**Product**
A six-axis collaborative arm for the bench top, with an electric two-finger gripper.

**Who needs it and why**
- Laboratories, schools and small assembly shops that hand light parts from place to place all day.
- They work beside the arm, have no compressed air, and move it between benches.

**Targets**
- Payload: 1 kg held in the gripper, at full stretch.
- Reach: at least 350 mm from shoulder to wrist.
- Speed: 120°/s at every joint.
- The base and the tool each turn a full turn either way.
- Gripper: takes parts up to 50 mm wide, 20 N at each finger, full stroke within 1.5 s.
- Mass: no more than 4 kg with gripper.
- Foot and its connector: inside a 110 mm circle, bolted to a flat bench from above.

**Safety**
- If the power fails, the arm stays where it is and keeps hold of the part.
- It notices a touch and stops.
- No cable shows outside the arm.

**Must fit**
- Our control box, which stands apart and holds the 24 V supply (60 W lasting), the controller and the stop circuit.
- One five-pole M12 L-coded connector (IEC 61076-2-111) for power and data.
- Other tools with ISO 9409-1-31.5-4-M5, once the gripper is off.

**Environment**
- Dry indoor bench, light dust. No ingress rating.

**Volume and price**
- 300 a year.
- Sells at about €7,000; parts and labour below €3,000.

**Who makes it**
- We have a machine shop, an assembly room and an electronics bench. Regular suppliers do sheet metal, castings, forgings, mouldings, extrusions, 3D printing, gears, springs, heat treatment, plating, painting and circuit boards.

---

## What 1 kg at full stretch asks of the shoulder

I set the upper arm at 198 mm and the forearm at 192 mm, so the reach to the wrist is 390 mm. The adapter's front face lies 67 mm further on, and the middle of the pads 93 mm beyond that with the fingers open. Closing moves the pads 34 mm forward, so the worst lever is 198 + 192 + 67 + 93 + 34 = 584 mm.

- Payload at J2: 9.81 N × 0.584 m = 5.7 N m.
- Links and gripper beyond J2: about 6.5 N m, an estimate until they are weighed.
- Together: 12.2 N m, which the shoulder must hold all day and its brake must hold without power.

At 120°/s a joint turns at 20 rpm. That is slow and strong, so the reducer decides the design.

## Choices weighed

| Question | Taken | Also weighed | Why it loses |
|---|---|---|---|
| Reducer | strain wave, 100:1 | planetary, 100:1 | 10 arcmin of play is 584 × 0.0029 = 1.7 mm at the pads |
| Joint units | our own housings round bought gear sets, motors and bearings | complete bought actuators | six supplier's housings and margins, against the €3,000 aim |
| Upper arm | one beam beside the column | fork round each joint | a second cheek and bearing at shoulder and elbow, which J2 must carry |
| Wires | slip ring in each hollow joint | wires that twist | a full turn in J1's 66 mm tube is 5.5° per mm, and a lost turn count tears them |
| Fingers | parallelogram linkage | jaws on a rail | needs a precise rail and carriages; the linkage needs reamed holes and pins |
| Grip drive | lead screw and rods | worm on each crank | 0.78 N m on a wheel of 5 mm radius is 156 N on one small tooth |

At its shoulder end the beam stands 91 to 108 mm from the column's axis, and the elbow brings the forearm back into the column's plane.

## Two cartridges for six joints

Two diameters serve all axes: 54 mm at J1 and J2, 45 mm at J3 to J6. Length is matched to load by the gear cup and motor stack.

| Joint | Holds at worst | Lasting / peak | Brake × 100 |
|---|---|---|---|
| J1 | about 2.5 N m, speeding up | 7 / 19 N m | 18 N m |
| J2 | 12.2 N m | 14 / 28 N m | 18 N m |
| J3 | 6.2 N m | 7 / 11 N m | 10 N m |
| J4, J5 | 2.2 N m | J4 7 / 11, J5 4.9 / 7.7 N m | 10 N m |
| J6 | only an off-centre part | 4.9 / 7.7 N m | 10 N m |

J2's motor gives 0.21 N m × 100 × 70% = 14.7 N m. At full speed a rotor turns at 20 × 100 = 2,000 rpm, and the motors are rated at 2,500 rpm.

The circular spline stands still and the cup drives the output flange. A crossed roller bearing carries the flange, so each joint needs one output bearing. Two hardened 3 mm pins on a 14 mm circle bear J2's peak even without friction: 28 / 0.014 = 2,000 N each, or 283 MPa in shear, where hardened pins bear roughly 900.

An 8 mm steel tube is pressed into the output flange and runs back through the 8.5 mm bore of the rotor shaft. It keeps the wires off the fast shaft and carries the output's encoder ring. A second ring sits on the rotor. The difference between the two readings, with the motor current, shows a touch.

Each cartridge slides into its link from the seam and is pulled against a 3.2 mm ledge by four M2.5 screws from behind. A 3 mm pin clocks it. At J2 that pin alone would see 28 / 0.024 = 1,170 N, or 165 MPa. None of these screws shows; the cover openings and the open foot give access.

## A grip that outlasts the power

Closed, each finger's crank stands 39 mm across the line of force, so 20 N at both pads takes 2 × 20 × 0.039 = 1.56 N m. The rods pull on 9 mm levers, and the nut must then give 183 N.

A 0.05 N m gear motor drives a 10-24 screw through 21 and 40 teeth: 0.05 × 40/21 × 0.9 × 2π / 0.00106 × 0.39 = 198 N. With the fingers open the cranks get only 1.06 N m, but there 20 N needs 0.2 N m. The closed end is therefore the worst place.

The thread's lead angle is 4.7°, under the friction angle of about 7° that the 39% implies, so it locks itself. The nut moves 7.6 mm, which is 13.7 motor turns, or 1.3 s at 650 rpm. The thrust bearings bear 590 N.

With rubber pads at a friction of 0.5, two pads hold 20 N, twice the payload's weight.

## Shapes and processes at 300 a year

| Pieces | Material | Process | What it asks of the shape |
|---|---|---|---|
| Base, adapter | 6061 | turned, then milled or drilled | round bodies |
| Shoulder, elbow and hand housings, upper arm | 6061 | milled from block | openings wide enough for cutters |
| Wrist link | A356 | sand-cast round a core, then milled | hollow with about 4 mm of wall, stock on seats and skin |
| Covers, cap, gripper shells | PA12 | nylon powder printing, painted | 1.5 to 2.5 mm walls, no draft |
| Gear housings, bearing caps, end shields, output and tool flanges | 7075 | turned, drilled | seats on one axis |
| Motor cases, board carriers | 6061 | turned, milled | they also carry heat away |
| Rotor shafts, clamp rings | 42CrMo4 | turned | thin walls round the tube |
| Gripper frame; cranks and inner links; fingers | 6061; 7075; 6061 | milled | flat outlines |
| Nut and rods; gear | phosphor bronze | milled; hobbed | run against steel |
| Cable tubes; lead screw and pinion; crank axles and pivot screws | 304; 303; 11SMnPb30 | turned, pinion hobbed | round bodies |
| Magnet holder; light strip | PA12; resin | printed | small and hollow or curved |
| Pads, cable bushes | NBR | laser-cut from sheet | constant outline |

The wrist link is a swan neck with the wires inside. No cutter reaches round that bend, so it is the one casting. The eight painted nylon pieces are all different, and eight moulds would not pay at 300 a year.

## Wires that pass every joint

24 V, 0 V and a CAN pair run from the foot's M12 socket to an inlet board, then from board to board. Each joint's board sits at the back of its cartridge, and a pad takes the motor bridge's heat into the aluminium carrier. Spare loops let the plugs be pushed home through the cover openings. At the tool, spring pins meet sunk pads, so the gripper connects as it is fitted.

## Building and servicing it

1. Build and test each cartridge on the bench.
2. Work outward from the base: cartridge, next link, wires, plug.
3. Pin nut, rods and cranks together, lower them into the gripper frame, then add links and fingers.
4. Fit the gripper with eight radial screws and close the covers.

For service, both encoder rings unscrew, and brake, motor and gear come off over the tube.

## Check against the brief

| Target | Verdict |
|---|---|
| 1 kg at full stretch | to be tested: the lasting torque suffices by estimate (12.2 of 14 N m at J2, 6.2 of 7 at J3), but at full speed both gear sets run above their rating, which stays open (see below) |
| Reach 350 mm | met, 390 mm |
| 120°/s | to be tested under load; it takes 2,000 of the motors' 2,500 rpm |
| Full turns at base and tool | met, ±360° |
| 50 mm parts | met, 55.6 mm between pads |
| 20 N a finger | to be tested: 198 N at the nut against 183 N leaves 8% for friction in the pivots; if they take more, the motor must close harder, up to its bridge's limit of 0.065 N m |
| Stroke in 1.5 s | to be tested: 1.3 s at 650 rpm leaves 0.2 s for starting, stopping and slowing under load; failing that, a faster motor of the same torque |
| 4 kg | 3.6 kg by estimate; to be weighed |
| 110 mm circle, bolted from above | met, 100 mm over the socket; eight M3 |
| Holds arm and part without power | met at rest: J2's brake has 1.5 times the load, and the screw locks; a stop from full speed is to be tested |
| Notices a touch | to be tested |
| No outside cable | met: all leads run inside the links, cable tubes and gripper shells |
| 24 V, 60 W | to be worked out over a work cycle, then tested: open brakes take 20 W, and a full-speed lift at full stretch 12.2 × 2.09 / 0.7 = 36 W at J2, before boards and copper losses; the controller must slow lifts if the mean passes 60 W |
| M12 and ISO tool face | met: five-pole L-coded socket; four M5 on 31.5 mm, 40 mm rim, 20 mm recess |
| Dry bench, light dust | to be tested: lip seals guard the joints, but the gripper has open windows |
| €3,000 | not costed; served by our own cartridges in two diameters, printed covers and a single casting; bought units and shop hours must be added up before release |
| Work all day | not shown: the life of gears, slip rings and the gripper's brushed motor has to be worked out for a day's cycles |

Trade-offs, the first of them still open:

- J2 and J3 can hold more than their gear sets' ratings at 2,000 rpm (10 and 5 N m), though no more than the mean limits of 14 and 8.9 N m. Constant work at full stretch and speed cuts gear life to (10/12.2)³ = 55% at J2 and (5/6.2)³ = 52% at J3. Either larger gear sets go in, or the buyer agrees to a lower speed there; I have no answer yet.
- The fingers move 34 mm forward as they close, so the controller must draw the hand back.
- There are no hard stops; the controller limits each axis.
- The upper arm is an open channel, which is soft in twist. Ribs tie its sides, and its sag has to be measured.

design.py (build123d, millimetres) builds the pieces and their assembly, and ends with product, the parts list, where each made piece names the folder of its shop programs. Its other words: bodies: what moves as one, the first standing still; joins: how the copies of a body hold; joints: a tree, each at 0 in the pose drawn; flexible: thin and springy; loops: pins that close a linkage; couples: gears, screws, belts and cables; cables: drawn only; order: each copy with the way it comes from, and how far; show: about six seconds of the product at work; stands: false if it is held, hung or bolted down; mounted: what a wall, door or bench holds; yearly: how many are made in a year; spec: the ratings, loads, sizes and flows of such a product; drives: what moves each axis; tools: tool points with their payload; unit: two parts of one bought reducer or screw. Part 1 of 4:

FILE: design.py
"""Six-axis desktop cobot, 1 kg, with hollow strain wave joint modules and a screw-driven two-finger gripper."""
import math
from dataclasses import dataclass, replace
from functools import cache

from build123d import *


# ---------------------------------------------------------------- axes and pose
SHOULDER_HEIGHT = 126  # bench to J2
UPPER_ARM = 198  # J2 to J3
FOREARM = 192  # J3 to the wrist centre, where J4, J5 and J6 meet
J2_ANGLE, J3_ANGLE, J4_ANGLE, J6_ANGLE = 17, 112, 6, -4.5  # from the upright, stretched arm
BIG_D, SLIM_D = 60, 52  # barrels round the large and the small modules
SEAM = 0.6  # gap between two links
EDGE = 0.3  # lead-in chamfer
SLIP = 0.04  # play of a spigot, off the shaft
BOND = 0.03  # play of a bonded seat
REAMED = 0.03  # play of a reamed eye on a bought pin, and of the holes that slip over a pair of dowels
TIGHT, SEATED = 0.02, 0.01  # interference of a pressed pin, and of a ball bearing's ring
NIP = 0.15  # each ring of a crossed roller bearing stands proud of its seat by more than its width tolerance, so that cap and clamp ring clamp it
MARK_D, MARK_DEPTH, MARK_LENGTH = 1.5, 0.2, 2.2  # index marks beside the seams

# ISO metric threads: pitch, tap drill, clearance hole, counterbore
PITCH = {1.6: 0.35, 2: 0.4, 2.5: 0.45, 3: 0.5, 5: 0.8, 8: 0.5, 10: 0.5, 12: 1}
CORE = {1.6: 1.25, 2: 1.6, 2.5: 2.05, 3: 2.5, 5: 4.2, 12: 11}
CLEAR = {1.6: 1.8, 2: 2.2, 2.5: 2.7, 3: 3.4}
RECESS = {2: 4.2, 2.5: 5, 3: 6}
BLIND_THREAD = 4.5  # depth of the M2 threads in the links
SINK = 2.24  # ISO 10642 head, in thread diameters

# ---------------------------------------------------------------- joint modules
# A module's z runs back from its output face.
FLANGE_T, FLANGE_BORE = 4, 5.5
SPIGOT_D, SPIGOT_H = 16, 1.5
LINK_SCREWS, LINK_SCREW_L = 6, 8  # next link to the output flange
DOWEL_D, DOWEL_L, DOWEL_ANGLES = 2.5, 6, (210, 330)  # hardened; they clock the next link, and carry what the screws' friction doesn't
SEAL_W, SEAL_WALL, SEAL_GRIP = 2, 0.5, 0.3  # lip seals; the lip is smaller than its land by the grip
CAP_Z, CAP_T = 4.3, 2
OUTPUT_Z = CAP_Z + CAP_T  # front of the crossed roller bearing
JOURNAL_D = 20
CLAMP_D, CLAMP_T = 24, 1.5
CUP_ANGLES = (0, 50, 130, 180, 230, 310)  # screws through flexspline and clamp ring into the output flange
CUP_PIN_PCD, CUP_PIN_ANGLES = 14, (90, 270)  # hardened dowels that carry the torque of a crash
TIE_SCREWS, TIP_ROOM = 6, 0.5  # room beyond a screw's tip
TUBE_D, TUBE_BORE, TUBE_Z, TUBE_THREAD, LINER_D, LINER_BORE = 8, 6, 1, 1.8, 5.8, 5.2
SLIP_RING_D, SLIP_RING_L, SLIP_RING_TANG = 6.5, 16, (4.8, 1.2)
BUSH_D, BUSH_T, BUSH_SLOT, BUSH_SLIT = 16.6, 2.5, (4.8, 0.9), 0.6  # rubber bush that grips the wires in a link
REAR_BUSH_D, REAR_BUSH_T, REAR_BUSH_SEAT = 8.5, 1.5, 8  # and the one under the board, which holds the slip ring's core by its tang and lets it float
SHAFT_D, SHAFT_END_D, SHAFT_BORE, SHAFT_STEP_D, SHAFT_FLAT = 12, 11, 8.5, 13.6, 0.4
SHAFT_TIP_D, TIP_RELIEF_D, TIP_RELIEF_W = 10, 9.3, 1.1  # M10 x 0.5, for the rotor's encoder ring
BALL_OD, BALL_W, BALL_BOSS_D = 18, 4, 20.6  # bearing 6701, of clearance C3 for its tight seats; its bosses reach in under the windings
CLIP_D, CLIP_T, CLIP_WALL, CLIP_GROOVE, CLIP_LAND = 18.6, 0.46, 1.15, 0.5, 0.8  # retaining ring behind the front bearing
LIP_D, LIP_T, FRONT_LIP_T, WAVE_H = 16, 1, 0.8, 0.8  # bearing shoulders; working height of the wave washer
SHIELD_T, SHIELD_SKIRT = 4.2, 1.2
CASE_FLANGE_T, CASE_SKIRT, STATOR_STOP, WINDING_GAP = 3, 1, 0.8, 0.6
CASE_ANGLES, MOUNT_ANGLES = (90, 270), (45, 160, 225, 315)
MOUNT_PIN_D, MOUNT_PIN_L, MOUNT_PIN_ANGLE = 3, 10, 20  # clocks a module in its link, and carries its reaction
LEAD_SLOT, LEAD_NOTCH_D, LEAD_NOTCH_R, LEAD_WINDOW = 6, 20, 21, 8  # ways for the motor's leads: out of its case, past the ledge, out of the carrier
REAR_PCD, BRAKE_ANGLES, BRAKE_D, BRAKE_BORE = 24, (90, 270), 29, 16
BOARD_PCD, BOARD_ANGLES, BOARD_D, BOARD_HOLE, BOARD_T = 26, (60, 180, 300), 34, 7, 1.2
# Encoder and board carrier, from the back of the brake
RING_TOP, RING_FOOT, RING_D, SHAFT_TIP = 1, -4.2, 21, (-3.6, -1.2)
INNER_RING_D, INNER_RING_FOOT, TUBE_END = 13, -0.9, 0.7
SPANNER_HOLE, SPANNER_DEPTH = 0.8, 1  # each ring has two, for a pin spanner
READER_D, READER_GAP, READER_TOP, READER_KEY_D = 22, 0.4, 3.2, 2
READER_PLUG, READER_PLUG_R, READER_PLUG_ANGLE, READER_WINDOW = (2, 4, 0.7), 8.1, 180, 5.5
READER_PINS, READER_PIN, READER_SOCKET = (1, 1, 2, 4), (0.3, 0.3, 1.6), (2.5, 4.5, 2)  # 2 x 4 pins at 1 mm, which enter the socket by 1.5
CARRIER_D, CARRIER_BORE, CARRIER_PILOT, CARRIER_DECK, CARRIER_H = 33, 29.4, 1, 4.1, 6
CARRIER_POST_D, CARRIER_HUB_D, CARRIER_HUB_H = 4.6, 10, 5.2
BRIDGE_AT, BRIDGE_H, HEAT_PAD = (11, -1), 1, (7, 5)  # the motor bridge under the board, and the pad that takes its heat to the carrier
RATIO = 100


@dataclass(frozen=True)
class Module:
    d: float  # outside
    flange_d: float  # output flange
    link_pcd: float
    screw: float  # link and cup screws, 12.9, and cup pins
    land_d: float
    journal_l: float
    bearing_d: float  # crossed roller bearing
    bearing_w: float
    seal_d: float
    spline_d: float  # circular spline
    spline_w: float
    pitch_d: float  # flexspline
    cup_l: float
    boss_d: float
    boss_t: float
    shim_t: float  # friction shim under the boss
    cup_pcd: float
    cup_screw_l: float
    tie: float  # tie screws
    tie_l: float
    tie_pcd: float
    stator_d: float  # frameless motor
    stack: float
    winding: float
    gap_d: float
    rotor_bore: float
    case_d: float
    brake_l: float
    brake_screw_l: float
    board_screw_l: float
    ledge_d: float  # bore of the ledge in the link
    mount_pcd: float
    motor_torque: float  # N m, all day
    rated: float  # N m at the output
    peak: float

    journal_z = property(lambda m: OUTPUT_Z + m.journal_l)  # its end
    cup_z = property(lambda m: OUTPUT_Z + m.bearing_w + CLAMP_T)
    boss_z = property(lambda m: m.cup_z + m.boss_t)
    cup_thread = property(lambda m: m.journal_z - m.boss_z + m.cup_screw_l + TIP_ROOM)
    shield_z = property(lambda m: m.cup_z + m.cup_l)
    spline_z = property(lambda m: m.shield_z - m.spline_w)
    nose_z = property(lambda m: m.spline_z + 0.3 + SEAL_W)  # of the rotor shaft
    case_z = property(lambda m: m.shield_z + SHIELD_T)
    ledge_z = property(lambda m: m.case_z + CASE_FLANGE_T)
    front_ball_z = property(lambda m: m.shield_z + FRONT_LIP_T)
    clip_z = property(lambda m: m.front_ball_z + BALL_W)
    stack_z = property(lambda m: m.case_z + WINDING_GAP + m.winding)
    rotor_l = property(lambda m: m.stack + 1)
    rotor_z = property(lambda m: m.stack_z + (m.stack - m.rotor_l) / 2)
    rear_ball_z = property(lambda m: m.rotor_z + m.rotor_l + 0.8)
    wall_z = property(lambda m: m.stack_z + m.stack + m.winding + WINDING_GAP)
    rear_z = property(lambda m: m.rear_ball_z + BALL_W + WAVE_H + LIP_T)
    brake_seat = property(lambda m: m.brake_screw_l - 3)
    carrier_z = property(lambda m: m.rear_z + m.brake_l)
    tube_end = property(lambda m: m.carrier_z + TUBE_END)
    liner_l = property(lambda m: m.tube_end - SLIP_RING_L - 0.2 - TUBE_Z)
    board_z = property(lambda m: m.carrier_z + CARRIER_H)
    lead_r = property(lambda m: (m.stator_d + m.gap_d) / 4)
    pilot_d = property(lambda m: m.d - 2)  # of the motor case on the end shield
    room_d = property(lambda m: m.d - 0.5)  # behind the ledge


LARGE = Module(d=54, flange_d=34, link_pcd=28, screw=3, land_d=24, journal_l=4.8, bearing_d=36, bearing_w=8, seal_d=30,
               spline_d=50, spline_w=6, pitch_d=35.6, cup_l=14.7, boss_d=23, boss_t=3, shim_t=0.15, cup_pcd=15, cup_screw_l=14, tie=3, tie_l=30, tie_pcd=44,
               stator_d=40, stack=8, winding=3.6, gap_d=25.5, rotor_bore=17, case_d=42.6, brake_l=12, brake_screw_l=12, board_screw_l=22, ledge_d=43, mount_pcd=48,
               motor_torque=0.1, rated=7, peak=19)
LONG = replace(LARGE, cup_l=24.5, tie_l=40, stack=18, motor_torque=0.21, rated=14, peak=28)  # lifts the whole arm
SMALL = Module(d=45, flange_d=30.2, link_pcd=25.5, screw=2.5, land_d=22, journal_l=3, bearing_d=31, bearing_w=5, seal_d=27,
               spline_d=40, spline_w=5, pitch_d=28, cup_l=18.5, boss_d=20, boss_t=2, shim_t=0, cup_pcd=14, cup_screw_l=10, tie=2, tie_l=30, tie_pcd=35,
               stator_d=30, stack=12, winding=3, gap_d=19.5, rotor_bore=14, case_d=33, brake_l=8, brake_screw_l=8, board_screw_l=18, ledge_d=34.4, mount_pcd=39,
               motor_torque=0.12, rated=7, peak=11)
WRIST = replace(SMALL, cup_l=10, tie_l=22, stack=7, motor_torque=0.07, rated=4.9, peak=7.7)

# ---------------------------------------------------------------- links
FLOOR_T, LEDGE_T = 4.2, 3.2  # wall that is screwed to an output flange; ledge that holds a module
LAND_W = 41  # between the lands for cover screws behind J3 and J5
COVER_WALL, COVER_GAP, COVER_SEAT = 1.8, 0.2, 2.5  # seat: plastic under a screw's head
FOOT_D, FOOT_WALL, FOOT_TOP, FOOT_BLEND = 82, 20.5, 30.5, 3
FOOT_PCD, FOOT_HOLES, FOOT_SEAT = 73, 8, 16
FOOT_ROOM_D, FOOT_ROOM_H = 65, 18
NOTCH_W, NOTCH_H, NOTCH_R, NOTCH_FLARE = 14, 12.5, 6, 3
INLET_ANGLE, INLET_Z, INLET_SEAT, INLET_D = 45, 10, 39.5, 15  # M12 socket at the back of the foot
TAG_T, TAG_L = 0.4, 6  # earth tag
SHELF_R, POST_ANGLES, POST_H, EARTH_ANGLE = 29.6, (-58, 8), 10, 68  # inlet board and earth screw


@dataclass(frozen=True)
class Knee:
    """A housing that turns a corner: its neck comes up the z axis, its barrel leaves along x."""
    d: float
    neck: float  # from the corner to the seams
    barrel: float
    neck_blend: float  # from the corner to where the bend begins
    barrel_blend: float
    full: float  # weight of the bend's conic: 1 is a parabola
    face: float  # to the output face that carries it
    output: float  # to the output face of its own module
    clock: float  # turns that module, so that its sockets face the opening
    opening: tuple  # edge of the cover: x, z, radius
    lip: float  # z at which the cover's screw recesses open, with 0.8 of wall left
    below: Module
    inside: Module

    rim = property(lambda k: k.face - FLOOR_T)
    screw_r = property(lambda k: k.d / 2 - 5)


SHOULDER = Knee(BIG_D, 41.5, 83, 38, 38, 1, 33.5, 103.8, 120, ((4, -29.3, 4.5), (4, -7, 5), (41, 2, 12)), -15, LARGE, LONG)
ELBOW = Knee(SLIM_D, 50, 85, 44, 40, 1, 41, 94.5, 120, ((4, -36.8, 11), (4, -7, 11), (36, 2, 11)), -19.5, SMALL, SMALL)
HAND = Knee(SLIM_D, 34.5, 56, 32, 36, 1.3, 26.5, 57, -75, ((4, -22.3, 4.5), (9, -9, 11), (23.5, -3, 8)), -8, WRIST, WRIST)
KNEE_SCREW_ANGLES, KNEE_WELL_D = (135, 225), 35  # cover screws; well over the link screws
RUN_OUT_L, RUN_OUT_W = 12, 4  # a recess leaves the cover's skin by a blunt lip, not a feather edge
COLLAR_L, COLLAR_LINE_W, COLLAR_LINE_DEPTH = 4.8, 0.4, 0.15  # a fine line runs round the elbow's neck
HOOK_L, HOOK_T, HOOK_ANGLE, HOOK_POCKET_W = 1.5, 1.2, 24, 3  # a cover's tongue hooks under the barrel's rim

# Upper arm: x from J2 to J3, z away from the column
ARM_INNER, ARM_OUTER, ARM_WIDTH, ARM_ROUND = 91, 108, 49, 10
ARM_BLENDS = 4.2, 11  # into the shoulder boss and the elbow boss
ARM_SWELL, ARM_SWELL_FROM = 12, 105  # the beam deepens toward the elbow
ARM_COVER_H, ARM_COVER_ROUND = 11, 9
ARM_SCREW_X, ARM_SCREW_IN = 45, 2.3
CHANNEL_W, CHANNEL_FLOOR, RIB_T, RIB_TOP, TIE_ROOM_D = 39, 95, 6, 101, 50.5

# Wrist link: y from the wrist centre back to J4, z up J5
CAP_TOP, CAP_ROUND, CAP_SEAM, CAP_SLOPE, CAP_WALL = 90.5, 5, 67.5, 15, 1.5
NECK_BLEND = 6
NECK_ROWS = [  # lower y, z; upper y, z; width; fullness
    (97, -26, 97, 26, 52, 2), (91, -24.5, 94.5, 26.7, 51.6, 2), (83, -17, 91, 31, 50.5, 2.1), (76, -1, 87, 39, 48, 2.4), (71, 17, 81, 50, 45, 2.9),
    (60, 31, 71, 62, 43, 3.2), (45, 39, 58, 78, 42, 3.4), (28, 43, 42, 96, 42, 3.4), (10, 46, 23, 112, 42, 3.4), (0, 48, 0, 124, 42, 3.4)]
PORT_D, PORT_SCREW_R = 40, 17  # opening over the J4 link screws
HOLLOW_ROWS = [  # the core, which leaves a wall of 4
    (90, -8, 89, 24, 32, 2.1), (81.5, 1, 84, 35, 38, 2.3), (75, 19, 78, 47, 36.5, 2.8), (62.5, 34.5, 68, 59, 35, 3.2), (46.5, 43, 55, 75, 34, 3.4),
    (29, 47, 39, 93, 34, 3.4), (11, 50, 21, 108, 34, 3.4)]
TAIL_W, TAIL_END, TAIL_FLOOR = 20, 42, 66  # wire way behind J5
CAP_LUG_W, CAP_LUG_H = 7, 11  # lugs for the cap's rear screws
CAP_SCREWS = [(side * x, y) for x, y in ((22.9, 4), (16, 37)) for side in (-1, 1)]
STRIP_W, STRIP_FROM, STRIP_TO, STRIP_TILT = 3, 65.5, 92, 35
LIGHT_W, LIGHT_L, LIGHT_Y, LIGHT_Z = 9, 19, -21, 76  # light board

# Tool flange and adapter, along the J6 module's z
ADAPTER_D, TOOL_FACE, ADAPTER_T = 50, 67, 2.5
RIM_SCREWS, RIM_Z, RIM_SEAT, RIM_THREAD = 8, -4.4, 22.7, 4.2
TOOL_PORT_D, TOOL_PORT_R, TOOL_BORE, TOOL_RECESS, TOOL_RECESS_D = 6.5, 10, 10, 3.2, 4.8
TOOL_SLOT_W = 3  # opens each counterbore of the tool flange into its recess, so that no skin stands on the fit
TOOL_TURN, TOOL_SCREW_ANGLES = -180 / RIM_SCREWS, (60, 120, 240, 300)  # the tool flange on J6's output flange
TOOL_D, ISO_PILOT_D, ISO_PILOT_H = 40, 20, 4.5  # ISO 9409-1-31.5-4-M5: 40 h8 outside, 20 H7 recess
ISO_PCD, ISO_PIN_D, ISO_PIN_L, ISO_PIN_ANGLE = 31.5, 5, 8, 17
CONTACT_PITCH, CONTACT_T, CONTACT_SUNK = 2.54, 1, 0.5  # spring pins and their pads, which lie below the recess's floor
KEY_D, KEY_OUT = 2.5, 0.3  # a round lug on each half of the tool connector lies in a notch of its bore

# ---------------------------------------------------------------- gripper: y forward from the adapter's face, x across
CRANK_PIVOT, LINK_PIVOT = Vector(14, 32), Vector(5.5, 57.5)
THROW = Vector(41, 5)  # crank and inner link, from pivot to pivot, when open
KNUCKLE, FINGER_PIVOT = CRANK_PIVOT + THROW, LINK_PIVOT + THROW
GRIP_TRAVEL, GRIP_FORCE = 64, 20  # degrees to close; newtons at each pad
PIN_D, AXLE_D, AXLE_L, AXLE_HEAD = 3, 4, 6, (7, 3)
AXLE_TIGHT, AXLE_LEAD_IN = 0.03, 0.5  # press fit of a crank's turned axle in the frame
RUN, END_PLAY = 0.03, 0.15  # play of a pivot, across it and along it
CRANK_T, CRANK_W, CRANK_HUB, CRANK_BOW, CRANK_SLOT, CRANK_SHOULDER = AXLE_L - END_PLAY, 5.6, 9, Vector(13, -3.6), 30, 5.4
DRIVE_PIN, DRIVE_PIN_L, LEVER_W = Vector(9, 0).rotate(Axis.Z, 102), 8, 5.2  # the crank's lever, on which a rod pulls
SLIT_T, SLIT_END, STEP_BLEND = 3, 69, 1.5
TONGUE_T = SLIT_T - END_PLAY
LINK_T, LINK_EYE, LINK_BACK, LINK_LEAN, LINK_FORK, LINK_GAP, LINK_SHOULDERS = 11.6, 6.4, 1.6, 14, 16.5, 7.5, (22.5, 25.5)
FINGER_T, FINGER_W, TIP_T, TIP_X, TIP_END, TIP_STEPS = 14, 10, 10, (31, 40.4), 102, (71.5, 77)
FINGER_SLOT_W, TIP_SLOT = 4, (84.5, 99.5)
HEAD_D, HEAD_T, PIVOT_L, PIVOT_THREAD, PIVOT_RELIEF, SLOT_W, SLOT_DEPTH = 6.8, 1.5, 7, 5.2, 1.3, 1, 0.7
PAD_X, PAD_Y, PAD_SCREWS_Y, PAD_GROOVE_Y, PAD_SINK = (27.8, 41.8), (82, 103.5), (88, 96.4), 92.2, 0.5
# The drive: a gear motor under a lead screw, whose nut pulls both cranks shut by two rods.
GEAR_MODULE, GEAR_TEETH, PINION_TEETH, BACKLASH = 0.3, 40, 21, 0.03
GEAR_T, GEAR_Y, GEAR_BORE, HUB_D, HUB_L = 2, 13, 3, 5.5, 3.4
MOTOR_Z = -GEAR_MODULE * (GEAR_TEETH + PINION_TEETH) / 2
MOTOR_W, MOTOR_H, MOTOR_GEARS, MOTOR_CAN, MOTOR_BOSS, MOTOR_TAGS = 12, 10, 9, 20, 4, 8  # N30 gear motor
MOTOR_SCREWS, MOTOR_HEAD, MOTOR_SCREW_L, MOTOR_THREAD = 9, 3, 5, 2.6
WALL_Y, WALL_Z, THRUST_Y = (13.3, 16.3), (-12.5, 5), 44  # the frame's wall for motor and bush, and the face that takes the thrust of the grip
THRUST_D, THRUST_W, THRUST_WASHER, END_FLOAT, SCREW_BUSH_D = 8, 3.5, 1, 0.15, 6  # thrust ball bearings F3-8M
LEAD_D, LEAD, LEAD_CORE = 4.83, 25.4 / 24, 3.9
LEAD_Y, SCREW_JOURNAL, SCREW_FLAT = (WALL_Y[1] + THRUST_W + END_FLOAT, THRUST_Y - THRUST_W), GEAR_BORE - RUN, 0.3
ROD_L, ROD_W, FORK_GAP, NUT_PIN_X = 15, 4.6, 3.2, 6.6
ROD_T = FORK_GAP - END_PLAY
NUT_W, NUT_H, NUT_Y, NUT_CORE, NUT_NOTCH, NUT_NOTCH_PLAY = 18.4, 7.4, (-2.6, 8.4), 6.6, 0.8, 0.5  # y from its pins
TRACK_FLOOR, TRACK_PLAY, BAY_W, BAY_END = -5.5, 0.06, 15.4, 48  # the nut's track in the frame, and the bay for motor and gears
FRAME_H, FRAME_W, FRAME_BACK, RAIL_X, RAIL_END, PALM_T = 8.5, 40, 3.8, 14.5, 24, 3
PALM, SPINE = [(27.2, THRUST_Y), (27.2, 46, 2), (14.5, 63, 1)], [(13, THRUST_Y), (10, 49, 3), (1.2, 53, 1)]
FRAME_SCREWS = [(x, z) for x in (-16.5, 16.5) for z in (-3.5, 3.5)]
GRIP_POSTS, SHELL_SCREW, LOWER_SHELL_SCREW, SHELL_SIDE_SCREW, GRIP_POST_D = [(-12, 21), (12, 21)], (0, 48.5), (0, 51), (24.4, 18.5), 4.8
MAGNET_D, MAGNET_T, HOLDER_D, HOLDER_TOP = 6, 1, 10, 8.1  # on the left crank's axis, under the angle sensor
GRIP_BOARD = (36, 14, 44.9)  # width, from y, to y
GRIP_MOTOR_SOCKET_Y = 30
SHELL_W, SHELL_H, SHELL_Y, SHELL_WALL, SHELL_ROUND = 55, 16, (0.3, 64), 1.5, 2
SHELL_RECESS, SHELL_BOSS_D, SHELL_SIDE_BOSS_D = 4.5, 6.8, 6.1  # counterbores for M2, DIN 974
SHELL_FACETS = [  # three corners of each bevel
    ((19.4, 11, 16), (21.6, 50, 16), (27.5, 46, 10.3)), ((21.6, 50, 16), (13, 63, 16), (25, 48, 11)), ((27.5, 45, 0), (15, 64, 0), (15, 64, 9)),
    ((0, 11, 16), (19.4, 11, 16), (0, 0.3, 9.6)), ((19.4, 11, 16), (27.5, 13, 8), (23.5, 0.3, 6)), ((27.5, 8, 0), (23.5, 0.3, 0), (23.5, 0.3, 6)),
    ((0, 63, 16), (13, 63, 16), (0, 64, 14.5))]
WINDOWS = [(24, 3.6), (41, 8.2)]  # from y, half height: for the cranks, and for the inner links

# ---------------------------------------------------------------- wiring
SOCKET_R, SOCKET_IN_R, TOOL_SOCKET_R, MOTOR_SOCKET_R, SOCKET_H = 14.5, 7.5, 9, 13.7, 1  # mouths of the sockets on a joint board
BUS_IN_ANGLE, MOTOR_ANGLE, BUS_OUT_ANGLE = 0, 120, 240
LEAD_R, BRAKE_LEAD_R, PIN_PITCH = 19.5, 17.8, 2
NECK_BENDS, NECK_LAST_BEND = [(87, 0), (82, 22)], 34  # y, z of the bus in the wrist link
LOOP_R, LOOP_BEHIND, LOOP_BESIDE = 18.8, 8.4, 18  # spare length of the bus in a housing: it loops behind the board, or beside the brake
LIGHT_PAD_R, LIGHT_PAD_ANGLE, LIGHT_SOCKET_Y = 14.5, 200, -5.5  # the light's lead is soldered to J5's board, and plugs into the light board
LIGHT_LOOP_R, LIGHT_LOOP_ANGLE = 20, 245  # it lies in a loop, so that the cap lifts clear before it is unplugged
INLET_BOARD_X, INLET_BOARD_Y, INLET_IN, INLET_OUT = 8, 7.5, (16, 6.5), (20, -11)

# ---------------------------------------------------------------- shared features
UP = (Align.CENTER, Align.CENTER, Align.MIN)
DOWN = (Align.CENTER, Align.CENTER, Align.MAX)


def polar(r, angle, z=0):
    return Vector(r * math.cos(math.radians(angle)), r * math.sin(math.radians(angle)), z)


def circle_of(pcd, angles, z=0):
    """Places on a bolt circle, at the given angles or so many evenly spaced."""
    if isinstance(angles, int):
        angles = [360 * k / angles for k in range(angles)]
    return [Pos(polar(pcd / 2, angle, z)) for angle in angles]


def half_section(*corners):
    """Sketch to revolve about z, from corners (diameter, z) or (diameter, z, chamfer)."""
    spots, points = [Vector(c[0] / 2, c[1]) for c in corners], []
    for k, corner in enumerate(corners):
        neighbours = (spots[k - 1], spots[(k + 1) % len(spots)])
        points += [spots[k] + (n - spots[k]).normalized() * corner[2] for n in neighbours] if len(corner) > 2 else [spots[k]]
    with BuildSketch(Plane.XZ) as sketch:
        with BuildLine():
            Polyline(*points, close=True)
        make_face()
    return sketch.sketch


def outline(corners, plane=Plane.XY):
    """Sketch from corners (x, y) or (x, y, radius)."""
    if sum(a[0] * b[1] - a[1] * b[0] for a, b in zip(corners, [*corners[1:], corners[0]])) < 0:
        corners = corners[::-1]
    with BuildSketch(plane) as sketch:
        Polygon(*[c[:2] for c in corners], align=None)
        for x, y, radius in (c for c in corners if len(c) > 2):
            fillet(sketch.vertices().sort_by_distance((x, y, 0))[0], radius)
    return sketch.sketch


def both_sides(corners):
    """A half outline, completed about the y axis."""
    return [*corners, *[(-c[0], *c[1:]) for c in reversed(corners)]]


def tapped(d, depth):
    """Cutter for a blind thread that goes down from z = 0, with its deeper core hole."""
    end = depth + 3 * PITCH[d]
    with BuildPart() as hole:
        revolve(half_section((0, 0), (d, 0), (d, -depth), (CORE[d], -depth), (CORE[d], -end), (0, -end - 0.3 * CORE[d])), Axis.Z)
    return hole.part


def reamed(d, depth):
    """Cutter for a blind reamed hole that goes down from z = 0, with its deeper drilled hole."""
    drill, end = round(d - 0.2, 1), depth + 0.6
    with BuildPart() as hole:
        revolve(half_section((0, 0), (d, 0), (d, -depth), (drill, -depth), (drill, -end), (0, -end - 0.3 * d)), Axis.Z)
    return hole.part


def countersunk(d, depth, head=None):
    """Cutter for a countersunk clearance hole that goes down from z = 0."""
    head = head or SINK * d
    with BuildPart() as hole:
        revolve(half_section((0, 0), (head, 0), (CLEAR[d], (CLEAR[d] - head) / 2), (CLEAR[d], -depth), (0, -depth)), Axis.Z)
    return hole.part


def index_mark(at, outward, along):
    """Cutter for an index mark that begins at a seam."""
    start = Vector(at) + Vector(outward) * (MARK_D / 2 - MARK_DEPTH)
    with BuildPart() as mark:
        with BuildSketch(Plane(start, x_dir=along, z_dir=Vector(along).cross(Vector(outward)))):
            SlotCenterToCenter(2 * MARK_LENGTH, MARK_D)
            split(bisect_by=Plane.XZ, keep=Keep.BOTTOM)
        revolve(axis=Axis(start, along))
    return mark.part


def link_seat(m, depth, heads_d=None):
    """Cutter for the seat on an output flange, in the module's frame: room for its nose and tie screws, pilot bore, screw holes, dowel holes."""
    nose_d = m.d + 1
    with BuildPart() as seat:
        Cylinder((heads_d or nose_d) / 2, FLANGE_T - EDGE, align=UP)
        with Locations((0, 0, FLANGE_T - EDGE)):
            Cylinder(nose_d / 2, depth, align=UP)
        Cylinder(SPIGOT_D / 2, FLOOR_T + 1, align=DOWN)
        with Locations(*circle_of(m.link_pcd, LINK_SCREWS)):
            Cylinder(CLEAR[m.screw] / 2, FLOOR_T + 1, align=DOWN)
        with Locations(*circle_of(m.link_pcd, DOWEL_ANGLES)):
            Cylinder((DOWEL_D + REAMED) / 2, FLOOR_T + 1, align=DOWN)
        Cone(SPIGOT_D / 2, SPIGOT_D / 2 + EDGE, EDGE, align=DOWN)
    return seat.part


def module_seat(m, mouth, back, lands=False):
    """Cutter for a module's bore, ledge and mounting holes, in the module's frame. Lands leave metal for cover screws."""
    behind = m.ledge_z + LEDGE_T
    with BuildPart() as seat:
        revolve(half_section((0, mouth), (m.d + 2 * EDGE, mouth), (m.d, mouth + EDGE), (m.d, m.ledge_z), (m.ledge_d, m.ledge_z, EDGE),
                             (m.ledge_d, behind), (0, behind)), Axis.Z)
        with BuildSketch(Plane.XY.offset(behind)) as room:
            Circle(m.room_d / 2)
            if lands:
                Rectangle(m.d, LAND_W, mode=Mode.INTERSECT)
                fillet([v for v in room.vertices() if abs(v.Y) > 1], 9)
        extrude(amount=back - behind)
        with Locations(*circle_of(m.mount_pcd, MOUNT_ANGLES, m.ledge_z)):
            Cylinder(CLEAR[2.5] / 2, LEDGE_T, align=UP)
        with Locations(polar(m.mount_pcd / 2, MOUNT_PIN_ANGLE, m.ledge_z)):
            Cylinder(MOUNT_PIN_D / 2, LEDGE_T, align=UP)
        if m.ledge_d < 2 * LEAD_NOTCH_R:  # lets a module in with its motor plugged
            with Locations(polar(LEAD_NOTCH_R - LEAD_NOTCH_D / 2, MOTOR_ANGLE, m.ledge_z)):
                Cylinder(LEAD_NOTCH_D / 2, LEDGE_T, align=UP)
    return seat.part


def frame(origin, back, x):
    return Plane(origin, x_dir=x, z_dir=back).location


# ---------------------------------------------------------------- base
J1_IN_BASE = frame((0, 0, SHOULDER_HEIGHT - SHOULDER.face), (0, 0, -1), (1, 0, 0))
INLET_AT = frame(polar(INLET_SEAT, INLET_ANGLE, INLET_Z), polar(1, INLET_ANGLE), (0, 0, 1))
BASE_TOP = SHOULDER_HEIGHT - SHOULDER.neck - SEAM
BASE_MARKS = [((0, -BIG_D / 2, BASE_TOP), (0, -1, 0), (0, 0, -1))]


def make_base():
    face = J1_IN_BASE.position.Z
    with BuildPart() as base:
        revolve(half_section((0, FOOT_ROOM_H), (FOOT_ROOM_D, FOOT_ROOM_H), (FOOT_ROOM_D, 0, EDGE), (FOOT_D, 0, EDGE), (FOOT_D, FOOT_WALL),
                             (BIG_D, FOOT_TOP), (BIG_D, BASE_TOP, EDGE), (0, BASE_TOP)), Axis.Z)
        fillet(base.edges().filter_by(GeomType.CIRCLE).filter_by_position(Axis.Z, FOOT_TOP - 0.1, FOOT_TOP + 0.1), FOOT_BLEND)
        add(J1_IN_BASE * module_seat(LARGE, face - BASE_TOP, face), mode=Mode.SUBTRACT)
        notch = both_sides([(NOTCH_W, -1), (NOTCH_W, 0), (NOTCH_W / 2, 0, NOTCH_FLARE), (NOTCH_W / 2, NOTCH_H, NOTCH_R)])
        extrude(outline(notch, Plane.XZ), FOOT_D, both=True, mode=Mode.SUBTRACT)
        with Locations(Pos(Z=FOOT_TOP)), PolarLocations(FOOT_PCD / 2, FOOT_HOLES, 180 / FOOT_HOLES):
            CounterBoreHole(CLEAR[3] / 2, RECESS[3] / 2, FOOT_TOP - FOOT_SEAT)
        with Locations(INLET_AT):
            Cylinder(INLET_D / 2 + 0.5, 3, align=UP, mode=Mode.SUBTRACT)
            Cylinder(12 / 2, 10, align=DOWN, mode=Mode.SUBTRACT)
        for place in circle_of(2 * SHELF_R, [*POST_ANGLES, EARTH_ANGLE], FOOT_ROOM_H):
            add(place * Rot(X=180) * tapped(2, BLIND_THREAD), mode=Mode.SUBTRACT)
        add(index_mark(*BASE_MARKS[0]), mode=Mode.SUBTRACT)
    return base.part


# ---------------------------------------------------------------- shoulder, elbow and hand housings with their covers
def knee_section(k, t, wall):
    """Ellipse across the bend: t is 0 on the neck and 1 on the barrel."""
    a, b, c = (1 - t) ** 2, 2 * t * (1 - t) * k.full, t ** 2
    a, c, r = a / (a + b + c), c / (a + b + c), k.d / 2 - wall
    inward = Vector(1 - c, 0, a - 1)
    plane = Plane((c * k.barrel_blend, 0, -a * k.neck_blend), x_dir=inward, z_dir=inward.cross(Vector(0, 1, 0)))
    with BuildSketch(plane) as section:
        Ellipse(r * inward.length, r) if 0 < t < 1 else Circle(r)
    return section.sketch


@cache
def knee_skin(k, wall=0):
    sections = [knee_section(k, step / 8, wall) for step in range(9)]
    with BuildPart() as skin:
        loft(sections)
        extrude(sections[0], k.neck - k.neck_blend, dir=(0, 0, -1))
        extrude(sections[-1], k.barrel - k.barrel_blend, dir=(1, 0, 0))
    return skin.part


def knee_opening(k, gap=0):
    (x0, z0, r0), (x1, z1, r1), (x2, z2, r2) = k.opening
    return outline([(-k.d, z0), (x0 - gap, z0, r0), (x1 - gap, z1 + gap, r1), (x2 - gap, z2 + gap, r2), (x2 - gap, k.d), (-k.d, k.d)], Plane.XZ)


def knee_carrier(k):
    return frame((0, 0, -k.face), (0, 0, -1), (0, 1, 0))


def knee_module(k):
    return frame((k.output, 0, 0), (-1, 0, 0), (0, 0, -1)) * Rot(Z=k.clock)


def knee_marks(k):
    r = k.d / 2
    front, inner = Vector(0, -1, 0), Vector(1, 0, 0)
    on_neck, on_barrel = (front, front) if k is SHOULDER else (inner, Vector(0, 0, -1) if k is HAND else -front)
    return [(on_neck * r + (0, 0, -k.neck), on_neck, (0, 0, 1)), (on_barrel * r + (k.barrel, 0, 0), on_barrel, (-1, 0, 0))]


def hook_pocket(k):
    """Middle line of the pocket for the cover's tongue, where the ledge stands close behind the opening."""
    r = (k.inside.room_d - HOOK_POCKET_W) / 2
    return [Vector(k.opening[-1][0] + HOOK_L + COVER_GAP, 0, r).rotate(Axis.X, HOOK_ANGLE * step / 12) for step in range(-7, 8)]


def knee_housing(k):
    with BuildPart() as housing:
        add(knee_skin(k))
        extrude(knee_opening(k), k.d, both=True, mode=Mode.SUBTRACT)
        add(knee_module(k) * module_seat(k.inside, k.output - k.barrel, k.output + k.d), mode=Mode.SUBTRACT)
        if k is ELBOW:
            add(Pos(Z=COLLAR_L - k.neck) * sleeve(k.d + 1, k.d - 2 * COLLAR_LINE_DEPTH, COLLAR_LINE_W), mode=Mode.SUBTRACT)
        if k is HAND:
            start, middle, end = hook_pocket(k)[::7]
            with BuildSketch(Plane.YZ.offset(middle.X)):
                SlotArc(Edge.make_three_point_arc(*[(p.Y, p.Z) for p in (start, middle, end)]), HOOK_POCKET_W)
            extrude(amount=-HOOK_L - COVER_GAP, mode=Mode.SUBTRACT)
        with Locations((0, 0, -k.rim)):
            Cylinder(KNEE_WELL_D / 2, k.rim, align=UP, mode=Mode.SUBTRACT)
        add(knee_carrier(k) * link_seat(k.below, k.neck - k.face), mode=Mode.SUBTRACT)
        with Locations(*circle_of(2 * k.screw_r, KNEE_SCREW_ANGLES, -k.rim)):
            Cylinder(2 / 2, FLOOR_T, align=DOWN, mode=Mode.SUBTRACT)
        for mark in knee_marks(k):
            add(index_mark(*mark), mode=Mode.SUBTRACT)
    return housing.part


def knee_cover(k):
    end, bore = k.opening[-1][0], k.inside.room_d / 2 - COVER_GAP
    screws = circle_of(2 * k.screw_r, KNEE_SCREW_ANGLES, -k.rim)
    with BuildPart() as room:
        add(knee_skin(k, COVER_WALL))
        with Locations(*screws):
            Cylinder(RECESS[2] / 2 + 1.6, 2 * k.d, mode=Mode.SUBTRACT)
    with BuildPart() as cover:
        add(knee_skin(k))
        extrude(knee_opening(k, COVER_GAP), k.d, both=True, mode=Mode.INTERSECT)
        add(room.part, mode=Mode.SUBTRACT)
        root, tip, under = k.d / 2 - 1.3, end + HOOK_L, bore - HOOK_T
        tongue = [(end - 3, under), (tip, under), (tip, bore), (end - 0.6, bore), (end - 0.6, root), (end - 3, root)]
        revolve(outline(tongue, Plane.XZ.rotated((-HOOK_ANGLE / 2, 0, 0))), Axis.X, HOOK_ANGLE)
        with Locations(*screws), Locations((0, 0, COVER_SEAT)):
            Cylinder(RECESS[2] / 2, k.d, align=UP, mode=Mode.SUBTRACT)
            Cylinder(CLEAR[2] / 2 + 0.1, COVER_SEAT, align=DOWN, mode=Mode.SUBTRACT)
        for angle in KNEE_SCREW_ANGLES:
            with BuildSketch(Plane(polar(k.screw_r, angle, k.lip + RUN_OUT_L / 2), x_dir=(0, 0, 1), z_dir=polar(1, angle))):
                SlotOverall(RUN_OUT_L, RUN_OUT_W)
            extrude(amount=RECESS[2], mode=Mode.SUBTRACT)
    return cover.part


def make_shoulder_housing():
    return knee_housing(SHOULDER)


def make_elbow_housing():
    return knee_housing(ELBOW)


def make_hand_housing():
    return knee_housing(HAND)


def make_shoulder_cover():
    return knee_cover(SHOULDER)


def make_elbow_cover():
    return knee_cover(ELBOW)


def make_hand_cover():
    return knee_cover(HAND)


# ---------------------------------------------------------------- upper arm and its cover
J2_IN_ARM = frame((0, 0, SHOULDER.output), (0, 0, -1), (0, 1, 0))
J3_IN_ARM = frame((UPPER_ARM, 0, ELBOW.face), (0, 0, 1), (-1, 0, 0))
ARM_BOSSES = [(0, BIG_D, SHOULDER.barrel + SEAM), (UPPER_ARM, SLIM_D, ELBOW.neck + SEAM)]  # x, diameter, z of the seam
ARM_MARKS = [((x, d / 2, z), (0, 1, 0), (0, 0, 1)) for x, d, z in ARM_BOSSES]
ARM_SCREWS = [(x, side * (width / 2 - ARM_SCREW_IN)) for side in (-1, 1)
              for x, width in ((0, BIG_D), (ARM_SCREW_X, ARM_WIDTH), (UPPER_ARM - ARM_SCREW_X, ARM_WIDTH), (UPPER_ARM, SLIM_D))]


@cache
def arm_skin():
    top = ARM_OUTER + ARM_COVER_H
    with BuildPart() as skin:
        with BuildSketch(Plane.XZ):
            with BuildLine():
                side = Polyline((UPPER_ARM, ARM_INNER - ARM_SWELL), (UPPER_ARM, top), (0, top), (0, ARM_INNER), (ARM_SWELL_FROM, ARM_INNER))
                TangentArc(side @ 1, side @ 0, tangent=(1, 0))
            make_face()
        extrude(amount=ARM_WIDTH / 2, both=True)
        fillet([e for e in skin.edges() if e.center().Z < ARM_INNER + 1 and abs(e.center().Y) > 1], ARM_ROUND)
        for (x, d, z), blend, turn in zip(ARM_BOSSES, ARM_BLENDS, (180, 0)):
            with Locations((x, 0, z)):
                Cylinder(d / 2, top - z, rotation=(0, 0, turn), align=UP)
            fillet([e for e in skin.edges() if z + 1 < e.center().Z < top - 1 and 0 < e.center().X < UPPER_ARM
                    and all(abs(math.hypot((e @ t).X - x, (e @ t).Y) - d / 2) < 0.01 for t in (0, 0.5, 1))], blend)
    return skin.part


def make_upper_arm():
    with BuildPart() as room:
        with BuildSketch(Plane.XY.offset(RIB_TOP)):
            with Locations((UPPER_ARM, 0)):
                Rectangle(UPPER_ARM - ARM_SCREW_X + RIB_T, CHANNEL_W - 9, align=(Align.MAX, Align.CENTER))
        extrude(amount=ARM_OUTER - RIB_TOP)
        ribs = [BIG_D / 2 - 1, ARM_SCREW_X, UPPER_ARM / 2, UPPER_ARM - ARM_SCREW_X, UPPER_ARM - SLIM_D / 2 + 1]
        with BuildSketch(Plane.XY.offset(CHANNEL_FLOOR)):
            for start, end in zip(ribs, ribs[1:]):
                with Locations(((start + end) / 2, 0)):
                    RectangleRounded(end - start - RIB_T, CHANNEL_W, 4.5)
        extrude(amount=ARM_OUTER - CHANNEL_FLOOR)
        add(J3_IN_ARM * module_seat(SMALL, ARM_BOSSES[1][2] - ELBOW.face, ARM_OUTER - ELBOW.face, lands=True))
    with BuildPart() as arm:
        add(arm_skin())
        split(bisect_by=Plane.XY.offset(ARM_OUTER), keep=Keep.BOTTOM)
        add(room.part, mode=Mode.SUBTRACT)
        add(J2_IN_ARM * link_seat(LONG, SHOULDER.output - SHOULDER.barrel, TIE_ROOM_D), mode=Mode.SUBTRACT)
        for x, y in ARM_SCREWS:
            add(Pos(x, y, ARM_OUTER) * tapped(2, BLIND_THREAD), mode=Mode.SUBTRACT)
        for mark in ARM_MARKS:
            add(index_mark(*mark), mode=Mode.SUBTRACT)
    return arm.part


def arm_outline(wall):
    with BuildSketch() as rim:
        Rectangle(UPPER_ARM, ARM_WIDTH - 2 * wall, align=(Align.MIN, Align.CENTER))
        for (x, d, _), blend, turn in zip(ARM_BOSSES, ARM_BLENDS, (0, 180)):
            with Locations(Pos(x, 0) * Rot(Z=turn)):
                Circle(d / 2 - wall)
            fillet([v for v in rim.vertices() if abs(v.X - x) < d / 2], blend + wall)
    return rim.sketch


def make_arm_cover():
    with BuildPart() as room:
        extrude(arm_outline(COVER_WALL), ARM_COVER_H - COVER_WALL)
        fillet(room.edges().group_by(Axis.Z)[-1], ARM_COVER_ROUND - COVER_WALL)
        with Locations(*ARM_SCREWS):
            Cylinder(RECESS[2.5] / 2 + 1.4, ARM_COVER_H, align=UP, mode=Mode.SUBTRACT)
    with BuildPart() as cover:
        extrude(arm_outline(0), ARM_COVER_H)
        fillet(cover.edges().group_by(Axis.Z)[-1], ARM_COVER_ROUND)
        add(room.part, mode=Mode.SUBTRACT)
        with Locations(*[(x, y, ARM_COVER_H) for x, y in ARM_SCREWS]):
            CounterBoreHole(CLEAR[2] / 2 + 0.1, RECESS[2.5] / 2, ARM_COVER_H - COVER_SEAT)
    return cover.part


# ---------------------------------------------------------------- wrist link, cap, neck cover and light strip
J4_IN_WRIST = frame((0, FOREARM - ELBOW.output, 0), (0, 1, 0), (0, 0, 1))
J5_IN_WRIST = frame((0, 0, HAND.face), (0, 0, 1), (0, 1, 0))
WRIST_BACK, WRIST_FOOT = FOREARM - ELBOW.barrel - SEAM, HAND.neck + SEAM
PORT_FLOOR = Plane.XZ.offset(-(FOREARM - ELBOW.output - FLOOR_T))
CAP_PLANE = Plane((0, 0, CAP_SEAM), x_dir=(1, 0, 0), z_dir=(0, -math.sin(math.radians(CAP_SLOPE)), math.cos(math.radians(CAP_SLOPE))))
CAP_HOLES = [Pos(x, y, CAP_SEAM + y * math.tan(math.radians(CAP_SLOPE))) * Rot(X=CAP_SLOPE) for x, y in CAP_SCREWS]
WRIST_MARKS = [((0, -SLIM_D / 2, WRIST_FOOT), (0, -1, 0), (0, 0, 1)), ((0, WRIST_BACK, SLIM_D / 2), (0, 0, 1), (0, -1, 0))]
STRIP_WAY = Vector(0, -1, 0).rotate(Axis.X, -STRIP_TILT)
LIGHT_AT = frame((0, LIGHT_Y + BOARD_T, LIGHT_Z), (0, -1, 0), (1, 0, 0))

def neck_section(y0, z0, y1, z1, width, full, wall=0):
    low, high = Vector(0, y0, z0), Vector(0, y1, z1)
    half = (high - low).length / 2 - wall, width / 2 - wall
    rays = [polar(1, angle) for angle in range(0, 360, 15)]
    points = [Vector(half[0] * ray.X, half[1] * ray.Y) / (abs(ray.X) ** full + abs(ray.Y) ** full) ** (1 / full) for ray in rays]
    with BuildSketch(Plane((low + high) / 2, x_dir=low - high, z_dir=(low - high).cross(Vector(1, 0, 0)))) as section:
        make_face(Edge.make_spline(points, periodic=True, parameters=list(range(len(points) + 1))))
    return section.sketch


@cache
def wrist_skin(stock=0):
    hub, r = NECK_ROWS[0][0], SLIM_D / 2 + stock
    with BuildPart() as skin:
        loft([neck_section(*row, wall=0.05 - stock) for row in NECK_ROWS])
        Cylinder(r, 1.6 * CAP_TOP, rotation=(0, 0, -90), align=UP)
        fillet([e for e in skin.edges().filter_by(GeomType.BSPLINE) if abs(math.hypot((e @ 0.4).X, (e @ 0.4).Y) - r) < 0.01], NECK_BLEND - stock)
        Cylinder(SLIM_D / 2 + 8, WRIST_FOOT, align=UP, mode=Mode.SUBTRACT)
        split(bisect_by=Plane.XY.offset(CAP_TOP), keep=Keep.BOTTOM)
        fillet(skin.faces().filter_by(Plane.XY).sort_by(Axis.Z)[-1].edges(), CAP_ROUND)
        with Locations(Plane.XZ.offset(-WRIST_BACK)):
            Cylinder(r, WRIST_BACK - hub, rotation=(0, 0, -90), align=UP)
    return skin.part


def neck_hollow(stock=0):
    with BuildPart() as hollow:
        loft([neck_section(*row, wall=stock) for row in HOLLOW_ROWS])
        split(bisect_by=Plane.XZ.offset(-SLIM_D / 2), keep=Keep.BOTTOM)
        for place, side in zip(CAP_HOLES[2:], (-1, 1)):
            with BuildSketch(Plane(place * across(-side * CAP_LUG_W / 2, 0, side))):
                SlotOverall(2 * CAP_LUG_H, CAP_LUG_W, 90)
            extrude(amount=CAP_LUG_W, taper=-5, mode=Mode.SUBTRACT)
    return hollow.part


def make_wrist_link():
    with BuildPart() as link:
        add(wrist_skin())
        add(neck_hollow(), mode=Mode.SUBTRACT)
        split(bisect_by=CAP_PLANE, keep=Keep.BOTTOM)
        add(J5_IN_WRIST * module_seat(WRIST, WRIST_FOOT - HAND.face, CAP_TOP, lands=True), mode=Mode.SUBTRACT)
        add(J4_IN_WRIST * link_seat(SMALL, ELBOW.output - ELBOW.barrel), mode=Mode.SUBTRACT)
        with Locations(PORT_FLOOR):
            Cylinder(PORT_D / 2, SLIM_D, align=UP, mode=Mode.SUBTRACT)
            with PolarLocations(PORT_SCREW_R, 2):
                Cylinder(2 / 2, FLOOR_T, align=DOWN, mode=Mode.SUBTRACT)
        with Locations((0, 0, TAIL_FLOOR)):
            Box(TAIL_W, SLIM_D / 2 + 2, CAP_TOP, align=(Align.CENTER, Align.MIN, Align.MIN), mode=Mode.SUBTRACT)
        for place in CAP_HOLES:
            add(place * tapped(2, BLIND_THREAD), mode=Mode.SUBTRACT)
        for mark in WRIST_MARKS:
            add(index_mark(*mark), mode=Mode.SUBTRACT)
    return link.part


def strip_outline(play=0):
    half = STRIP_W / 2 - play
    return outline(both_sides([(half, STRIP_FROM + play), (half, STRIP_TO - play, half - 0.2)]), Plane.XZ.offset(SLIM_D / 2))


def cap_barrel(wall):
    r, top = SLIM_D / 2 - wall, CAP_TOP - wall
    return outline([(0, WRIST_FOOT), (r, WRIST_FOOT), (r, top, CAP_ROUND - wall), (0, top)], Plane.XZ)


def make_wrist_cap():
    with BuildPart() as room:
        revolve(cap_barrel(CAP_WALL), Axis.Z)
        extrude(outline(both_sides([(TAIL_W / 2, 0), (TAIL_W / 2, TAIL_END, 6.5)]), Plane.XY.offset(TAIL_FLOOR)), CAP_TOP - CAP_WALL - TAIL_FLOOR)
        with Locations(*CAP_HOLES):
            Cylinder(RECESS[2] / 2 + 1.2, SLIM_D, mode=Mode.SUBTRACT)
        with Locations(LIGHT_AT * Pos(Z=BOARD_T)), GridLocations(LIGHT_W - 1.2, 1, 2, 1):  # rails for the light board
            Box(1.2, LIGHT_L, 5, align=UP, mode=Mode.SUBTRACT)
    with BuildPart() as cap:
        add(wrist_skin())
        split(bisect_by=CAP_PLANE.offset(EDGE))
        add(room.part, mode=Mode.SUBTRACT)
        with Locations(*CAP_HOLES):
            Cylinder(1.9, COVER_SEAT, align=UP)  # feet, which leave a shadow line all round
            Cylinder(CLEAR[2] / 2 + 0.1, COVER_SEAT, align=UP, mode=Mode.SUBTRACT)
            with Locations((0, 0, COVER_SEAT)):
                Cylinder(RECESS[2] / 2, SLIM_D, align=UP, mode=Mode.SUBTRACT)
        extrude(Pos(STRIP_WAY) * strip_outline(), 2 * CAP_ROUND, dir=-STRIP_WAY, mode=Mode.SUBTRACT)
    return cap.part


def make_light_strip():
    with BuildPart() as strip:
        revolve(cap_barrel(0), Axis.Z)
        revolve(cap_barrel(CAP_WALL), Axis.Z, mode=Mode.SUBTRACT)
        extrude(Pos(STRIP_WAY) * strip_outline(0.1), 2 * CAP_ROUND, dir=-STRIP_WAY, mode=Mode.INTERSECT)
    return strip.part


def make_neck_cover():
    with BuildPart() as room:
        loft([neck_section(*row, wall=COVER_WALL + 0.7) for row in NECK_ROWS])
        with Locations(PORT_FLOOR), PolarLocations(PORT_SCREW_R, 2):
            Cylinder(RECESS[2] / 2 + 1.2, SLIM_D, mode=Mode.SUBTRACT)
    with BuildPart() as cover:
        with Locations(PORT_FLOOR):
            Cylinder(PORT_D / 2 - COVER_GAP, SLIM_D, align=UP)
        add(wrist_skin(), mode=Mode.INTERSECT)
        add(room.part, mode=Mode.SUBTRACT)
        with Locations(PORT_FLOOR.offset(COVER_SEAT)), PolarLocations(PORT_SCREW_R, 2):
            Cylinder(RECESS[2] / 2, SLIM_D, align=UP, mode=Mode.SUBTRACT)
            Cylinder(CLEAR[2] / 2 + 0.1, COVER_SEAT, align=DOWN, mode=Mode.SUBTRACT)
    return cover.part


# ---------------------------------------------------------------- joint modules: made pieces
def output_flange(m):
    """Journal and tube seat are cut at one chucking, so that the tube runs true with the bearing."""
    end, journal, seat = m.journal_z, JOURNAL_D + SEATED, TUBE_D - TIGHT
    with BuildPart() as flange:
        revolve(half_section((FLANGE_BORE, -SPIGOT_H, 0.5), (SPIGOT_D - SLIP, -SPIGOT_H, EDGE), (SPIGOT_D - SLIP, 0), (m.flange_d, 0, EDGE), (m.flange_d, FLANGE_T, EDGE),
                             (m.land_d, FLANGE_T), (m.land_d, OUTPUT_Z, 0.2), (journal, OUTPUT_Z), (journal, end, EDGE),
                             (seat, end, EDGE), (seat, TUBE_Z), (FLANGE_BORE, TUBE_Z)), Axis.Z)
        with Locations(*circle_of(m.link_pcd, LINK_SCREWS)):
            Hole(m.screw / 2)
        with Locations(*circle_of(m.link_pcd, DOWEL_ANGLES)):
            Hole((DOWEL_D - TIGHT) / 2)
        for place in circle_of(m.cup_pcd, CUP_ANGLES, end):
            add(place * tapped(m.screw, m.cup_thread + EDGE), mode=Mode.SUBTRACT)
        for place in circle_of(CUP_PIN_PCD, CUP_PIN_ANGLES, end):
            add(place * reamed(m.screw - TIGHT, m.cup_thread), mode=Mode.SUBTRACT)
    return flange.part


def bearing_cap(m):
    with BuildPart() as cap:
        revolve(half_section((m.seal_d, CAP_Z, EDGE), (m.d - SLIP, CAP_Z, EDGE), (m.d - SLIP, OUTPUT_Z + 1), (m.d - 3, OUTPUT_Z + 1, EDGE), (m.d - 3, OUTPUT_Z),
                             (m.seal_d, OUTPUT_Z)), Axis.Z)
        with Locations(*circle_of(m.tie_pcd, TIE_SCREWS)):
            Hole(CLEAR[m.tie] / 2)
    return cap.part


def gear_housing(m):
    front, seat, end = OUTPUT_Z + NIP, OUTPUT_Z + m.bearing_w, m.shield_z - SHIELD_SKIRT - 0.3
    shoulder, room = m.bearing_d - 2, m.pitch_d + 1
    cup_room = [(shoulder, seat + 1), (room, seat + 1)] if room > shoulder else []
    with BuildPart() as housing:
        revolve(half_section((m.bearing_d, front, EDGE), (m.bearing_d, seat), (shoulder, seat), *cup_room, (room, m.spline_z), (m.spline_d, m.spline_z), (m.spline_d, end, EDGE),
                             (m.d - SLIP, end, EDGE), (m.d - SLIP, OUTPUT_Z + 1.2), (m.d - 3 - SLIP, OUTPUT_Z + 1.2), (m.d - 3 - SLIP, front, EDGE)), Axis.Z)
        with Locations(*circle_of(m.tie_pcd, TIE_SCREWS)):
            Hole(CLEAR[m.tie] / 2)
    return housing.part


def clamp_ring(m):
    """Its nose centres it in the bearing and ends short of the journal, so that the whole force of the cup screws goes through the inner ring."""
    seat, nose, back = OUTPUT_Z + m.bearing_w, m.journal_z + NIP, m.cup_z - m.shim_t
    with BuildPart() as ring:
        revolve(half_section((TUBE_D + 0.2, nose), (JOURNAL_D - SLIP, nose, EDGE), (JOURNAL_D - SLIP, seat), (CLAMP_D, seat, EDGE), (CLAMP_D, back), (TUBE_D + 0.2, back)), Axis.Z)
        with Locations(*circle_of(m.cup_pcd, CUP_ANGLES)):
            Hole(CLEAR[m.screw] / 2)
        with Locations(*circle_of(CUP_PIN_PCD, CUP_PIN_ANGLES)):
            Hole((m.screw + REAMED) / 2)
    return ring.part


def end_shield(m):
    skirt, step, seat, groove = m.shield_z - SHIELD_SKIRT, m.case_z - CASE_SKIRT - 0.2, BALL_OD - SEATED, m.clip_z + CLIP_GROOVE
    end = groove + CLIP_LAND
    with BuildPart() as shield:
        revolve(half_section((LIP_D, m.shield_z), (m.spline_d, m.shield_z), (m.spline_d, skirt, EDGE), (m.d - SLIP, skirt), (m.d - SLIP, step, EDGE), (m.pilot_d - SLIP, step),
                             (m.pilot_d - SLIP, m.case_z, 0.2), (BALL_BOSS_D, m.case_z), (BALL_BOSS_D, end, EDGE), (seat, end, EDGE),
                             (seat, groove), (CLIP_D, groove), (CLIP_D, m.clip_z), (seat, m.clip_z), (seat, m.front_ball_z), (LIP_D, m.front_ball_z)), Axis.Z)
        for d, pcd, angles in ((m.tie, m.tie_pcd, TIE_SCREWS), (2.5, m.mount_pcd, MOUNT_ANGLES), (2, m.mount_pcd, CASE_ANGLES), (MOUNT_PIN_D - TIGHT, m.mount_pcd, [MOUNT_PIN_ANGLE])):
            with Locations(*circle_of(pcd, angles, end)):
                Hole(d / 2)
    return shield.part


def motor_case(m):
    flange, bore, room, stop = m.d - 0.2, m.stator_d + BOND, m.stator_d - 2 * STATOR_STOP, m.stack_z + m.stack
    skirt, step, tips = m.case_z - CASE_SKIRT, m.rear_z - CARRIER_PILOT, m.tie_pcd + CLEAR[m.tie]
    with BuildPart() as case:
        revolve(half_section((bore, m.case_z + TIP_ROOM, EDGE), (tips, m.case_z + TIP_ROOM), (tips, m.case_z), (m.pilot_d, m.case_z),
                             (m.pilot_d, skirt, 0.2), (flange, skirt), (flange, m.ledge_z, EDGE), (m.case_d, m.ledge_z),
                             (m.case_d, step, EDGE), (CARRIER_BORE - SLIP, step), (CARRIER_BORE - SLIP, m.rear_z, EDGE),
                             (LIP_D - 1, m.rear_z), (LIP_D - 1, m.rear_z - LIP_T), (BALL_OD, m.rear_z - LIP_T), (BALL_OD, m.rear_ball_z, EDGE),
                             (BALL_BOSS_D, m.rear_ball_z), (BALL_BOSS_D, m.wall_z), (room, m.wall_z), (room, stop), (bore, stop)), Axis.Z)
        with Locations(*circle_of(m.mount_pcd, MOUNT_ANGLES, m.ledge_z)):
            Hole(CLEAR[2.5] / 2)
        with Locations(polar(m.mount_pcd / 2, MOUNT_PIN_ANGLE, m.ledge_z)):
            Hole(MOUNT_PIN_D / 2)
        for place in circle_of(m.mount_pcd, CASE_ANGLES, m.ledge_z):
            add(place * countersunk(2, CASE_FLANGE_T), mode=Mode.SUBTRACT)
        with Locations(*circle_of(REAR_PCD, BRAKE_ANGLES, m.rear_z), *circle_of(BOARD_PCD, BOARD_ANGLES, m.rear_z)):
            Hole(2 / 2, m.rear_z - m.wall_z)
        with BuildSketch(Plane.XY.offset(m.wall_z - 0.5)):
            with PolarLocations(m.lead_r + 4, 1, MOTOR_ANGLE):
                RectangleRounded(10, LEAD_SLOT, 1.6)
        extrude(amount=m.rear_z - m.wall_z + 0.5, mode=Mode.SUBTRACT)
    return case.part


def rotor_shaft(m):
    seat, journal, cam = m.rotor_bore - BOND, SHAFT_D + SEATED, SHAFT_END_D - BOND
    collar, free, (step, end) = m.rotor_z - 1, m.rear_ball_z + BALL_W + 0.5, (m.carrier_z + z for z in SHAFT_TIP)
    with BuildPart() as shaft:
        revolve(half_section((SHAFT_BORE, m.nose_z), (cam, m.nose_z, EDGE), (cam, m.front_ball_z), (journal, m.front_ball_z, 0.2), (journal, m.clip_z), (SHAFT_STEP_D, m.clip_z),
                             (SHAFT_STEP_D, collar), (m.rotor_bore + 1.5, collar), (m.rotor_bore + 1.5, m.rotor_z), (seat, m.rotor_z), (seat, m.rotor_z + m.rotor_l),
                             (SHAFT_STEP_D, m.rear_ball_z - 0.4), (SHAFT_STEP_D, m.rear_ball_z), (journal, m.rear_ball_z), (journal, free, EDGE), (cam, free), (cam, step),
                             (TIP_RELIEF_D, step), (TIP_RELIEF_D, step + TIP_RELIEF_W), (SHAFT_TIP_D, step + TIP_RELIEF_W), (SHAFT_TIP_D, end, 0.2), (SHAFT_BORE, end)), Axis.Z)
        for start, stop in ((m.nose_z, m.shield_z), (m.rear_z, end)):  # flats that drive the wave generator and the brake disc
            with Locations((SHAFT_END_D / 2 - SHAFT_FLAT, 0, start)):
                Box(1, SHAFT_D, stop - start, align=(Align.MIN, Align.CENTER, Align.MIN), mode=Mode.SUBTRACT)
    return shaft.part


def cable_tube(m):
    """Ground outside: it is the output's shaft to the encoder, and the land of the inner seal. It stands free in the rotor shaft, and ends in M8 x 0.5."""
    end, floor = m.tube_end, m.tube_end - SLIP_RING_L
    with BuildPart() as tube:
        revolve(half_section((TUBE_BORE, TUBE_Z), (TUBE_D, TUBE_Z, EDGE), (TUBE_D, end, 0.2), (SLIP_RING_D, end, 0.1), (SLIP_RING_D, floor), (TUBE_BORE, floor)), Axis.Z)
    return tube.part
